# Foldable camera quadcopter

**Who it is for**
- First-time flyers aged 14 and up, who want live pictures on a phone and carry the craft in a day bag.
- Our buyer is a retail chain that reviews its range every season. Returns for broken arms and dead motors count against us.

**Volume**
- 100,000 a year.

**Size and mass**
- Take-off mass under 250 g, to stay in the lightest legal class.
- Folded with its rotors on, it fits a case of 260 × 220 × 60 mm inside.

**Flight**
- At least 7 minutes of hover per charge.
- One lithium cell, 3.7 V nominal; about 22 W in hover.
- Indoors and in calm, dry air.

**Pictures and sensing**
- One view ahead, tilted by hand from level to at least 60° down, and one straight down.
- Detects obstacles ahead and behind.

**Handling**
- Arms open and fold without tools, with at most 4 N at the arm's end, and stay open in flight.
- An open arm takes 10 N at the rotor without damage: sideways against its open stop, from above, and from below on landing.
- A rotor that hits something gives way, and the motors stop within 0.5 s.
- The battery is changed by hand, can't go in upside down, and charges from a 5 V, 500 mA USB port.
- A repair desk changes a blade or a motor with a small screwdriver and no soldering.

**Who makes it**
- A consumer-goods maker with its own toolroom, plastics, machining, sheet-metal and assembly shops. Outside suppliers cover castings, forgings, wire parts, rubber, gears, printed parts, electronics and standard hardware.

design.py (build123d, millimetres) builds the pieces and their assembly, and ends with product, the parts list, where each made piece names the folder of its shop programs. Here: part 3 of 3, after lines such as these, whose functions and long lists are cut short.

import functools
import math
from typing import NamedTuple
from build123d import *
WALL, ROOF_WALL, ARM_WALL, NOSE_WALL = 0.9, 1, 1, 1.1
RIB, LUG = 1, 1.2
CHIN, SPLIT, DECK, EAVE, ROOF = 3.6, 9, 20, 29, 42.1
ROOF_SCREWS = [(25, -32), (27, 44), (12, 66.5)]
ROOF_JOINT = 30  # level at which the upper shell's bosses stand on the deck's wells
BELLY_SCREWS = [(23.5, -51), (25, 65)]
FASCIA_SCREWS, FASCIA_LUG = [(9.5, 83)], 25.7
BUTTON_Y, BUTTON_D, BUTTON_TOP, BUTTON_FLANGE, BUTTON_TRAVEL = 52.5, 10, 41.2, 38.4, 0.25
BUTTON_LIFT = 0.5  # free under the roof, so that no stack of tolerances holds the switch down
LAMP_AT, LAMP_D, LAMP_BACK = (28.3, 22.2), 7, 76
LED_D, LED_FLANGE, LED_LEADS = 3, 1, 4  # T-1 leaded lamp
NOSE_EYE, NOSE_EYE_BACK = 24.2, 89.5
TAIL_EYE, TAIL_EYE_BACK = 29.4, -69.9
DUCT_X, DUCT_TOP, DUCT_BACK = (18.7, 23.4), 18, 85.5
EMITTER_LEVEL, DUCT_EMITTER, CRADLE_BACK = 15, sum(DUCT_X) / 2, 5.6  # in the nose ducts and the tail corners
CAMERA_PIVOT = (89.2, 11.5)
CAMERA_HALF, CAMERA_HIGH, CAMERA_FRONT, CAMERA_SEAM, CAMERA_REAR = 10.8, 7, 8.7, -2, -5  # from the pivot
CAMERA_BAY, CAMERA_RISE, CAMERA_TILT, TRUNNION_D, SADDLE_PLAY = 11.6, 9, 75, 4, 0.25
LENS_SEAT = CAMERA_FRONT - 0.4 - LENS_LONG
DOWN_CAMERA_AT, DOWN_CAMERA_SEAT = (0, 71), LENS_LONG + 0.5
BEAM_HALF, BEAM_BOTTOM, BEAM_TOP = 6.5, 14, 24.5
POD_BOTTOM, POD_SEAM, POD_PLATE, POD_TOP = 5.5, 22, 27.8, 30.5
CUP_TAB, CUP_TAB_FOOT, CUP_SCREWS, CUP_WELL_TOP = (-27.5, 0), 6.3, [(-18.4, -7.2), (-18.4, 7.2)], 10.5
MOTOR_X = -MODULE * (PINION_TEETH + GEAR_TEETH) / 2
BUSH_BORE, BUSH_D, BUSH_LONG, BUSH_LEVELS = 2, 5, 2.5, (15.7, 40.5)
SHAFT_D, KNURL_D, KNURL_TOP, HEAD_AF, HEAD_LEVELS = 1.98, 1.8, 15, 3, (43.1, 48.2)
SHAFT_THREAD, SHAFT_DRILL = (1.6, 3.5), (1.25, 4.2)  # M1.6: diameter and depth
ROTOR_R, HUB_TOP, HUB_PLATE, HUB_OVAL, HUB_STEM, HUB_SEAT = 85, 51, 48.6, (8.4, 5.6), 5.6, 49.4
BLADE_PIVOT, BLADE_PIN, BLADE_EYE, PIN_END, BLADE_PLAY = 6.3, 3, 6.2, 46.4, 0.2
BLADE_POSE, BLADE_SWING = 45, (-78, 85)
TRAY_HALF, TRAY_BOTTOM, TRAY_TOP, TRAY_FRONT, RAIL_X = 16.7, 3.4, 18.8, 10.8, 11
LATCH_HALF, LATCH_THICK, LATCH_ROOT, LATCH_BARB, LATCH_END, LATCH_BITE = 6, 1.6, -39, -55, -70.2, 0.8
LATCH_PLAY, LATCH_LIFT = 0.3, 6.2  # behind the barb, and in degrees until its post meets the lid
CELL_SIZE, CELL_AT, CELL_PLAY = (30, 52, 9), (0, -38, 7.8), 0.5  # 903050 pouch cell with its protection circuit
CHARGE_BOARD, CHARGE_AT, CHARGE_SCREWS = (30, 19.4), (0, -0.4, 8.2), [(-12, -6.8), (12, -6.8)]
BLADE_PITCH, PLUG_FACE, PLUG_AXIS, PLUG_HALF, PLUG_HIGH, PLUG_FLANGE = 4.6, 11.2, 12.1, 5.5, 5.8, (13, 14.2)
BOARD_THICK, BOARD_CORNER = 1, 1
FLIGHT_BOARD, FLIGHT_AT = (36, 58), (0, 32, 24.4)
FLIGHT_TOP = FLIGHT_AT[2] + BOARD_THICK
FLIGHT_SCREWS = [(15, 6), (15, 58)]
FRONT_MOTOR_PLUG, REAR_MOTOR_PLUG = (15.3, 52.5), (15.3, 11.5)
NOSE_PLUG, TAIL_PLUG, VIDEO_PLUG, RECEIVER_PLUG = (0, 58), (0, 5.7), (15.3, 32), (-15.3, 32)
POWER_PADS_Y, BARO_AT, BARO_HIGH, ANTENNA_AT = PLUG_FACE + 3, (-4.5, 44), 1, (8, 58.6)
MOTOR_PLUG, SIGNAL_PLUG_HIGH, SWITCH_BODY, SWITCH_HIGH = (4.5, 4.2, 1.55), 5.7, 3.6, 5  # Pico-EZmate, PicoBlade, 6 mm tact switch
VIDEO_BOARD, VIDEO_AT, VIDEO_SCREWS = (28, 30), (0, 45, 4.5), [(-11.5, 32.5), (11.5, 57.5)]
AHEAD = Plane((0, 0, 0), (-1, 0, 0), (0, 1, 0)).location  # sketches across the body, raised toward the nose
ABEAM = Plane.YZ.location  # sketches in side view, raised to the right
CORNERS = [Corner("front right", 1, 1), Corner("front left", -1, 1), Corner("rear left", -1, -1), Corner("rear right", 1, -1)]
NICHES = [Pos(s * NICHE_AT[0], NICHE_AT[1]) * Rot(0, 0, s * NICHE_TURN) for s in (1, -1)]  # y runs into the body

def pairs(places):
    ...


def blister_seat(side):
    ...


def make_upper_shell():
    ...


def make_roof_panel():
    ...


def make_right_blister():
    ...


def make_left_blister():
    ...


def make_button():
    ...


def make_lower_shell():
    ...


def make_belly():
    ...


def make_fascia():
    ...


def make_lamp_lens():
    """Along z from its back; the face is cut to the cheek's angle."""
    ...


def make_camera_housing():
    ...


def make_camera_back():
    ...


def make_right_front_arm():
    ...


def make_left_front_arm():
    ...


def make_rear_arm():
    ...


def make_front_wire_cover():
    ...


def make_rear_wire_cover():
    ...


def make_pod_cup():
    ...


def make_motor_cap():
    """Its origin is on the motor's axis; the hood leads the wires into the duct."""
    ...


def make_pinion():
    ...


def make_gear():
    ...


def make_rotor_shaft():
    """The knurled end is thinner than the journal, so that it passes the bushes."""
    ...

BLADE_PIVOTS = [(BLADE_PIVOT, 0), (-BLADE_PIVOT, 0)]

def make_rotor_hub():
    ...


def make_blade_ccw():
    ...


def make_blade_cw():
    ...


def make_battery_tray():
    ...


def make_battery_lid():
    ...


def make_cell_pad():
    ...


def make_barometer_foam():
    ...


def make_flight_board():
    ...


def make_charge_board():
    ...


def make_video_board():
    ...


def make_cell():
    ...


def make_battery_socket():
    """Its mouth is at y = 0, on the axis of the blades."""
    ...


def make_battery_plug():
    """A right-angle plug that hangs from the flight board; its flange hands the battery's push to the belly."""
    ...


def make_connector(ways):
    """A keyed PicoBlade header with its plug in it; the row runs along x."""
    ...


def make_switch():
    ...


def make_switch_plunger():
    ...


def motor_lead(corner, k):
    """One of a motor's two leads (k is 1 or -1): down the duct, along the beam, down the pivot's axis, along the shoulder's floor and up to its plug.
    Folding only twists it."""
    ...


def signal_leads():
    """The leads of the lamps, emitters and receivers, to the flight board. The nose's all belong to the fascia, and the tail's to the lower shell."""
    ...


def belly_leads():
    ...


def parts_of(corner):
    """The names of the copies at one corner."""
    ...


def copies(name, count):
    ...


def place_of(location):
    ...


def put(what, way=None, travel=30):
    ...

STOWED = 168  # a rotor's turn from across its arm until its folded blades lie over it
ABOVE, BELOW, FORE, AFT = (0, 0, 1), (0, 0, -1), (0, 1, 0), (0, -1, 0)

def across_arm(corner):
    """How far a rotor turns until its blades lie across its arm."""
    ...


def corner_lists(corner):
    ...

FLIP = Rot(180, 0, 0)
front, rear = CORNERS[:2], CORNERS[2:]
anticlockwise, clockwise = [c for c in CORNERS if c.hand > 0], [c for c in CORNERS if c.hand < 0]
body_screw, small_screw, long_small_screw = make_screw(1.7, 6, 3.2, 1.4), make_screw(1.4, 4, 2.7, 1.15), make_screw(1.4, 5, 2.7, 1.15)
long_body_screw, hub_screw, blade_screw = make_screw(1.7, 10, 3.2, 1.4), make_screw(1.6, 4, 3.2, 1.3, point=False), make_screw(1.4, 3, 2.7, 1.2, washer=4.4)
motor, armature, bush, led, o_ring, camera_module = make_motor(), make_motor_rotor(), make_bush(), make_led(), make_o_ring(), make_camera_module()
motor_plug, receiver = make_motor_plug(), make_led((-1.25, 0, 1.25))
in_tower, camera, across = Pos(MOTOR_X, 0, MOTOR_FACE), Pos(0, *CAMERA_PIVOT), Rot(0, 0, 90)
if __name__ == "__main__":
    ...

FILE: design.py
    lamps = [AHEAD * Pos(-x, z, LAMP_BACK) * Rot(0, 0, 180 if x > 0 else 0) for x, z in pairs([LAMP_AT])]
    emitters = [*(AHEAD * Pos(x, z, DUCT_BACK - NOSE_WALL - LED_FLANGE) for x, z in pairs([(DUCT_EMITTER, EMITTER_LEVEL)])),
                *(place * AHEAD * Pos(0, EMITTER_LEVEL, CRADLE_BACK + 0.1 + LED_FLANGE) * FLIP for place in NICHES)]
    receivers = [AHEAD * Pos(0, NOSE_EYE, NOSE_EYE_BACK - LED_FLANGE), AHEAD * Pos(0, TAIL_EYE, TAIL_EYE_BACK + LED_FLANGE) * FLIP]

    assembly = Compound(children=[
        Location() * make_lower_shell(),  # Lower shell-1
        Location() * make_upper_shell(),  # Upper shell-1
        Location() * make_belly(),  # Belly-1
        Location() * make_fascia(),  # Nose fascia-1
        Location() * make_roof_panel(),  # Roof panel-1
        blister_seat(1) * make_right_blister(),  # Right blister-1
        blister_seat(-1) * make_left_blister(),  # Left blister-1
        Pos(0, BUTTON_Y) * make_button(),  # Power button-1
        *[place * make_lamp_lens() for place in lamps],  # Lamp lens
        *[place * Pos(0, 0, -LED_FLANGE) * led for place in lamps],  # Lamp
        *[place * led for place in emitters],  # Infrared emitter
        *[place * receiver for place in receivers],  # Infrared receiver
        camera * make_camera_housing(),  # Camera housing-1
        camera * make_camera_back(),  # Camera back-1
        camera * AHEAD * Pos(0, 0, LENS_SEAT) * camera_module,  # Camera module-1
        Pos(*DOWN_CAMERA_AT, DOWN_CAMERA_SEAT) * FLIP * camera_module,  # Camera module-2
        *[camera * ABEAM * Pos(0, 0, s * (CAMERA_HALF + CAMERA_BAY) / 2) * o_ring for s in (1, -1)],  # Friction ring
        Pos(VIDEO_AT) * make_video_board(),  # Video board-1
        Pos(FLIGHT_AT) * make_flight_board(),  # Flight board-1
        *[Pos(x, y, FLIGHT_TOP) * Rot(0, 0, 0 if x > 0 else 180) * motor_plug for x, y in pairs([FRONT_MOTOR_PLUG, REAR_MOTOR_PLUG])],  # Motor plug
        Pos(*NOSE_PLUG, FLIGHT_TOP) * make_connector(8),  # Lamp plug-1
        Pos(*TAIL_PLUG, FLIGHT_TOP) * make_connector(7),  # Tail plug-1
        Pos(*VIDEO_PLUG, FLIGHT_TOP) * across * make_connector(4),  # Video plug-1
        Pos(*RECEIVER_PLUG, FLIGHT_TOP) * across * make_connector(3),  # Receiver plug-1
        Pos(0, BUTTON_Y, FLIGHT_TOP) * make_switch(),  # Power switch-1
        Pos(0, BUTTON_Y, FLIGHT_TOP) * make_switch_plunger(),  # Switch plunger-1
        Pos(*BARO_AT, FLIGHT_TOP) * make_barometer_foam(),  # Barometer foam-1
        Pos(0, PLUG_FACE, PLUG_AXIS) * make_battery_plug(),  # Battery plug-1
        Location() * make_battery_tray(),  # Battery tray-1
        Location() * make_battery_lid(),  # Battery lid-1
        Pos(CELL_AT) * make_cell(),  # Cell-1
        Pos(CELL_AT) * Pos(0, 0, CELL_SIZE[2]) * make_cell_pad(),  # Cell pad-1
        Pos(CHARGE_AT) * make_charge_board(),  # Charge board-1
        Pos(0, TRAY_FRONT, PLUG_AXIS) * make_battery_socket(),  # Battery socket-1
        front[0].pod * make_right_front_arm(),  # Right front arm-1
        front[1].pod * make_left_front_arm(),  # Left front arm-1
        *[c.pod * make_rear_arm() for c in rear],  # Rear arm
        *[c.pod * make_front_wire_cover() for c in front],  # Front wire cover
        *[c.pod * make_rear_wire_cover() for c in rear],  # Rear wire cover
        *[c.pod * make_pod_cup() for c in CORNERS],  # Pod cup
        *[c.pod * Pos(MOTOR_X, 0) * make_motor_cap() for c in CORNERS],  # Motor cap
        *[c.pod * in_tower * motor for c in clockwise],  # Motor CW
        *[c.pod * in_tower * armature for c in clockwise],  # Motor CW rotor
        *[c.pod * in_tower * motor for c in anticlockwise],  # Motor CCW
        *[c.pod * in_tower * armature for c in anticlockwise],  # Motor CCW rotor
        *[c.pod * Pos(MOTOR_X, 0) * make_pinion() for c in CORNERS],  # Pinion
        *[c.pod * make_gear() for c in CORNERS],  # Gear
        *[c.pod * Pos(0, 0, z) * bush for c in CORNERS for z in BUSH_LEVELS],  # Bush
        *[c.rotor * make_rotor_shaft() for c in CORNERS],  # Rotor shaft
        *[c.rotor * make_rotor_hub() for c in CORNERS],  # Rotor hub
        *[c.rotor * Rot(0, 0, turn) * make_blade_ccw() for c in anticlockwise for turn in (0, 180)],  # Blade CCW
        *[c.rotor * Rot(0, 0, turn) * make_blade_cw() for c in clockwise for turn in (0, 180)],  # Blade CW
        *[c.rotor * Pos(0, 0, HUB_SEAT) * hub_screw for c in CORNERS],  # Hub screw
        *[c.rotor * Pos(x, y, PIN_END) * FLIP * blade_screw for c in CORNERS for x, y in BLADE_PIVOTS],  # Blade screw
        *[c.pod * Pos(x, y, CUP_WELL_TOP - ARM_WALL) * FLIP * small_screw for c in CORNERS for x, y in CUP_SCREWS],  # Pod screw
        *[c.pod * Pos(*CUP_TAB, BEAM_BOTTOM - ARM_WALL) * FLIP * long_small_screw for c in CORNERS],  # Cover screw
        *[c.boss * Pos(0, 0, SPLIT - WALL) * FLIP * long_body_screw for c in CORNERS],  # Pivot screw
        *[Pos(x, y, SPLIT - WALL) * FLIP * body_screw for x, y in pairs(BELLY_SCREWS)],  # Belly screw
        *[Pos(x, y, ROOF_JOINT - WALL) * FLIP * body_screw for x, y in pairs(ROOF_SCREWS)],  # Roof screw
        *[Pos(x, y, FASCIA_LUG + LUG) * small_screw for x, y in pairs(FASCIA_SCREWS)],  # Fascia screw
        *[Pos(x, y, FLIGHT_TOP) * small_screw for x, y in pairs(FLIGHT_SCREWS)],  # Flight board screw
        *[Pos(x, y, VIDEO_AT[2] + BOARD_THICK) * small_screw for x, y in VIDEO_SCREWS],  # Video board screw
        *[Pos(x, y, CHARGE_AT[2] + BOARD_THICK) * small_screw for x, y in CHARGE_SCREWS],  # Charge board screw
    ])

    GREY, DARK, GLOSS = "#4c4c4f plastic", "#3a3a3e plastic", "#242427 plastic"

    def made(name, material="ABS", finish=GREY, **more):
        return {name: {"folder": name.lower().replace(" ", "_"), "material": material, "finish": finish, **more}}

    def bought(name, what, grams=None, finish=None, **more):
        return {name: {"bought": what, **({"grams": grams} if grams else {}), **({"finish": finish} if finish else {}), **more}}

    def of_corners(key):
        return [item for corner in CORNERS for item in corner_lists(corner)[key]]

    def rotors_at(turn):
        return {f"{c.name} rotor": across_arm(c) + turn for c in CORNERS}

    PLUGS = [*copies("Motor plug", 4), "Lamp plug-1", "Tail plug-1", "Video plug-1", "Receiver plug-1"]
    NOSE_SENSORS, TAIL_SENSORS = ["Infrared emitter-1", "Infrared emitter-2", "Infrared receiver-1"], ["Infrared emitter-3", "Infrared emitter-4", "Infrared receiver-2"]

    product = {
        "name": "Folding camera quadcopter",
        "yearly": 100000,
        "pieces": {name: entry for piece in [
            *(made(name) for name in ("Lower shell", "Upper shell", "Belly", "Nose fascia", "Roof panel", "Power button", "Battery tray", "Battery lid",
                                      "Right front arm", "Left front arm", "Rear arm", "Front wire cover", "Rear wire cover", "Pod cup", "Motor cap")),
            made("Right blister", finish=DARK), made("Left blister", finish=DARK), made("Camera housing", finish=DARK), made("Camera back", finish=DARK),
            made("Lamp lens", "PC", "white plastic"),
            made("Pinion", "PA6", "white plastic"), made("Gear", "acetal (POM)", GLOSS), made("Rotor hub", "PA6"), made("Blade CCW", "PP"), made("Blade CW", "PP"),
            made("Rotor shaft", "stainless steel 304", "stainless steel",
                 threads=[{"male": False, "d": SHAFT_THREAD[0], "pitch": 0.35, "from": [0, 0, HEAD_LEVELS[1]], "to": [0, 0, HEAD_LEVELS[1] - SHAFT_THREAD[1]]}]),
            made("Flight board", "FR4", "green plastic"), made("Charge board", "FR4", "green plastic"),
            made("Cell pad", "foam", "black foam"), made("Barometer foam", "foam", "black foam"),
            *(piece for way in ("CW", "CCW") for piece in (
                bought(f"Motor {way}", f"coreless brushed DC motor 8520 {way} 3.7 V 9 W, knurled shaft", 4.8, "steel", material="steel"),
                bought(f"Motor {way} rotor", f"coreless brushed DC motor 8520 {way} 3.7 V 9 W, knurled shaft", 1.2, "steel", material="steel"))),
            bought("Bush", "oiled sintered bronze bush 2 x 5 x 2.5", 0.27, "bronze", material="sintered bronze"),
            bought("Lamp", "LED 3", finish="clear"),
            bought("Infrared emitter", "infrared LED 3 mm 940 nm 20 mA", 0.1, GLOSS),
            bought("Infrared receiver", "infrared receiver 38 kHz 3 V, round 3 mm, three leads", 0.1, GLOSS),
            bought("Camera module", "camera module 720p 2.8 V with lens and flat flex", 0.6, "#15152a plastic"),
            bought("Video board", "Wi-Fi video module 2.4 GHz 3.7 V 1 W for two cameras", 3, "green plastic"),
            bought("Friction ring", "ORING 4x1", finish="black rubber"),
            bought("Motor plug", "Pico-EZmate 2-way connector 3 A, header and plug", 0.05, "black plastic"),
            bought("Lamp plug", "PicoBlade 8-way connector, header and plug", 0.26, "white plastic"),
            bought("Tail plug", "PicoBlade 7-way connector, header and plug", 0.23, "white plastic"),
            bought("Video plug", "PicoBlade 4-way connector, header and plug", 0.15, "white plastic"),
            bought("Receiver plug", "PicoBlade 3-way connector, header and plug", 0.12, "white plastic"),
            bought("Power switch", "tact switch 6 x 6 x 5, 50 mA, 1.6 N, spring return", 0.2, "black plastic"),
            bought("Switch plunger", "tact switch 6 x 6 x 5, 50 mA, 1.6 N, spring return", 0.04, "black plastic"),
            bought("Battery plug", "2-blade battery connector 15 A, right-angle board plug", 1.4, "black plastic"),
            bought("Battery socket", "2-blade battery connector 15 A, board socket", 0.9, "black plastic"),
            bought("Cell", "lithium-polymer cell 903050 3.7 V 1100 mAh 25C with 15 A protection circuit and its thermistor", 24, "aluminium"),
            *(bought(name, "TAPPING 1.7x6", finish="blackened steel") for name in ("Belly screw", "Roof screw")),
            bought("Pivot screw", "TAPPING 1.7x10", finish="blackened steel"),
            *(bought(name, "TAPPING 1.4x4", finish="blackened steel") for name in ("Pod screw", "Fascia screw", "Flight board screw", "Video board screw", "Charge board screw")),
            bought("Cover screw", "TAPPING 1.4x5", finish="blackened steel"),
            bought("Hub screw", "ISO7045 M1.6x4", finish="blackened steel"),  # bought with a nylon locking patch; the hexagon carries the torque
            bought("Blade screw", "washer-head tapping screw 1.4 x 3", 0.1, "blackened steel", material="steel",
                   threads=[{"male": True, "d": 1.4, "pitch": -0.5, "from": [0, 0, 0], "to": [0, 0, -3]}]),
        ] for name, entry in piece.items()},

        "bodies": {
            "frame": ["Lower shell-1"],
            **dict(of_corners("bodies")),
            "camera": ["Camera housing-1", "Camera back-1", "Camera module-1", *copies("Friction ring", 2)],
            "battery": ["Battery tray-1", "Battery lid-1", "Cell-1", "Cell pad-1", "Charge board-1", "Battery socket-1", *copies("Charge board screw", 2)],
            "plunger": ["Switch plunger-1"],
            "button": ["Power button-1"],
        },
        "joins": [
            *of_corners("joins"),
            ["Roof panel-1", "Upper shell-1", "glue"], ["Right blister-1", "Upper shell-1", "glue"], ["Left blister-1", "Upper shell-1", "glue"],
            *([lens, "Nose fascia-1", "glue"] for lens in copies("Lamp lens", 2)),
            *([lamp, lens, "glue"] for lamp, lens in zip(copies("Lamp", 2), copies("Lamp lens", 2))),
            *([part, "Nose fascia-1", "glue"] for part in NOSE_SENSORS), *([part, "Lower shell-1", "glue"] for part in TAIL_SENSORS), ["Camera module-2", "Belly-1", "glue"],
            ["Camera module-1", "Camera housing-1", "glue"], ["Camera back-1", "Camera housing-1", "glue"],
            *([part, "Flight board-1", "solder"] for part in (*PLUGS, "Battery plug-1", "Power switch-1")), ["Barometer foam-1", "Upper shell-1", "glue"],
            ["Battery socket-1", "Charge board-1", "solder"], ["Cell pad-1", "Cell-1", "glue"],
            ["Battery lid-1", "Battery tray-1", "weld"],  # ultrasonic; the ridge that melts is not drawn
        ],
        "joints": [
            *of_corners("joints"),
            {"name": "camera tilt", "type": "hinge", "on": "frame", "moves": "camera", "at": [0, *CAMERA_PIVOT], "axis": [-1, 0, 0], "range": [-CAMERA_RISE, CAMERA_TILT],
             "holds_by": ["Friction ring-1", "Belly-1"]},
            {"name": "battery slide", "type": "slide", "on": "frame", "moves": "battery", "at": [0, PLUG_FACE, PLUG_AXIS], "axis": [0, -1, 0], "range": [0, 88],
             "comes_out": True, "after": {"battery latch": LATCH_LIFT - 0.4}, "holds_by": ["Battery tray-1", "Belly-1"]},
            {"name": "button press", "type": "slide", "on": "frame", "moves": "plunger", "at": [0, BUTTON_Y, FLIGHT_TOP + SWITCH_BODY], "axis": [0, 0, -1], "range": [0, BUTTON_TRAVEL],
             "holds_by": ["Power switch-1", "Switch plunger-1"]},
            {"name": "button play", "type": "slide", "on": "plunger", "moves": "button", "at": [0, BUTTON_Y, BUTTON_FLANGE], "axis": [0, 0, 1], "range": [0, BUTTON_LIFT]},
        ],
        "stops": [
            *of_corners("stops"),
            {"joint": "camera tilt", "at": CAMERA_TILT, "between": ["Camera housing-1", "Belly-1"]},
            {"joint": "camera tilt", "at": -CAMERA_RISE, "between": ["Camera housing-1", "Nose fascia-1"]},
            {"joint": "battery slide", "at": 0, "between": ["Battery tray-1", "Belly-1"]},
            {"joint": "battery latch", "at": LATCH_LIFT, "between": ["battery latch", "Battery lid-1"]},
            {"joint": "button play", "at": 0, "between": ["Power button-1", "Switch plunger-1"]},
            {"joint": "button play", "at": BUTTON_LIFT, "between": ["Power button-1", "Upper shell-1"]},
            {"joint": "button press", "at": BUTTON_TRAVEL, "between": ["Switch plunger-1", "Power switch-1"]},
        ],
        "couples": of_corners("couples"),
        "limbs": [
            *of_corners("limbs"),
            {"name": "battery latch", "of": "Battery tray-1", "box": [[-LATCH_HALF - 0.4, LATCH_END - 0.4, 0], [LATCH_HALF + 0.4, LATCH_ROOT, TRAY_TOP - 1.4]],
             "at": [0, LATCH_ROOT, TRAY_BOTTOM + LATCH_THICK / 2], "axis": [-1, 0, 0], "range": [0, LATCH_LIFT]},
        ],
        "followers": of_corners("followers"),
        "drives": of_corners("drives"),
        "tools": [{"on": "Camera housing-1", "at": [0, CAMERA_PIVOT[0] + CAMERA_FRONT, CAMERA_PIVOT[1]], "payload_kg": 0}],
        "balances": True,
        # Rails. VBAT: the cell, 3.7 V, 6 A in hover and 10 A at peak, by the cell's leads, the 15 A fuse on the charge board and the blade connector, whose plug is soldered to the flight board.
        #        +3V0: regulator U1 on the flight board, 80 mA, enabled by the power switch (0.1 mA); controller, inertial sensor, barometer and radio.
        #        VBUS: Micro-USB on the charge board, 5 V, 0.3 A, through its charger to the cell.
        # Motors: 2.5 A each at peak, low-side transistors Q1 to Q4 with flyback diodes, 3 A plugs J1 to J4, two 28 AWG leads each. The controller ramps each start,
        #         and reads the mean of four 10 milliohm shunts: a blocked rotor lifts it from 15 to 28 mV, and all motors are cut within 0.2 s.
        # Lamps: Q5, plug J5. Emitters: three controller outputs, pulsed in turn, plugs J5 (both in the nose) and J6 (each tail corner).
        # Receivers: +3V0 and one controller input, plugs J8 (nose) and J6 (tail); each faces the same way as its emitters.
        # Video module: VBAT switched by Q6, and a serial line, plug J7; a flat flex to each camera. Radio: a quarter-wave wire.
        # There are no brakes or encoders. The gates are pulled down, so the motors stop when the controller is off; pulling the battery isolates all.
        "cables": [*(motor_lead(corner, k) for corner in CORNERS for k in (1, -1)), *signal_leads(), *belly_leads()],
        "order": [
            *of_corners("order"),
            {"group": "camera", "steps": [put("Camera housing-1"), put("Camera module-1", AFT, 14), put("Camera back-1", AFT, 6),
                                          put("Friction ring-1", (1, 0, 0), 6), put("Friction ring-2", (-1, 0, 0), 6)]},
            {"group": "lower shell", "steps": [put("Lower shell-1"), put(TAIL_SENSORS, ABOVE, 18)]},
            {"group": "fascia", "steps": [put("Nose fascia-1"), put([*copies("Lamp lens", 2), *NOSE_SENSORS], AFT, 22), put(copies("Lamp", 2), AFT, 10)]},
            {"group": "flight board", "steps": [put("Flight board-1"), put(["Power switch-1", "Switch plunger-1"], ABOVE, 10), put(PLUGS, ABOVE, 12), put("Battery plug-1", BELOW, 8)]},
            {"group": "roof", "steps": [put("Upper shell-1"), put(["Roof panel-1", "Right blister-1", "Left blister-1"], ABOVE, 14), put(["Power button-1", "Barometer foam-1"], BELOW, 18)]},
            {"group": "charge board", "steps": [put("Charge board-1"), put("Battery socket-1", ABOVE, 8)]},
            {"group": "battery", "steps": [put("Battery tray-1"), put(["Cell-1", "@charge board"], ABOVE, 32), put([*copies("Charge board screw", 2), "Cell pad-1"], ABOVE, 32),
                                           put("Battery lid-1", ABOVE, 25)]},
            # The belly lies open while both flexes are plugged in and the motors' leads are laid
            put("Belly-1"),
            put(["Video board-1", "Camera module-2"], ABOVE),
            put(copies("Video board screw", 2), ABOVE),
            put("@camera", ABOVE, 22),
            *(put(f"@{c.name} arm", ABOVE, 24) for c in CORNERS),
            put("@lower shell", ABOVE, 40),
            put([*copies("Pivot screw", 4), *copies("Belly screw", 4)], BELOW, 22),
            put("@fascia", FORE, 30),
            put(copies("Fascia screw", 2), ABOVE, 24),
            put("@flight board", ABOVE, 24),
            put(copies("Flight board screw", 4), ABOVE, 26),
            put("@roof", ABOVE, 26),
            put(copies("Roof screw", 6), BELOW, 38),
            put("@battery", AFT, 92),
            *(put(f"@{c.name} rotor", ABOVE, 14) for c in CORNERS),
            put(copies("Hub screw", 4), ABOVE, 8),
        ],
        "show": [
            {"move": {"camera tilt": 60}, "seconds": 0.5},
            {"move": {"camera tilt": 15}, "seconds": 0.4},
            {"move": {"button press": BUTTON_TRAVEL}, "seconds": 0.2},
            {"move": {"button press": 0}, "seconds": 0.2},
            {"move": rotors_at(1440), "seconds": 2.6, "steady": True},
            {"move": {f"{c.name} blade {k}": swing for c in CORNERS for k, swing in enumerate(BLADE_SWING, 1)}, "seconds": 0.7},
            {"move": rotors_at(1440 + STOWED), "seconds": 0.6},
            {"move": {f"{c.name} fold": c.fold for c in CORNERS}, "seconds": 1.3},
        ],
        # Loads: 10 N on a front and on a rear pod: a hand's push against the open stop and from above, and a landing from below.
        "spec": {"grams": 209, "volts": 3.7, "watts": 23.8, "run_hours": 0.137,
                 "loads": [{"on": parts_of(c)["arm"], "newtons": 10, "way": [round(v, 3) for v in way], "at": place_of(c.shaft * Pos(0, 0, POD_TOP))}
                           for c in CORNERS if c.side > 0 for way in (Plane(c.pod).y_dir * c.hand, BELOW, ABOVE)]},
    }
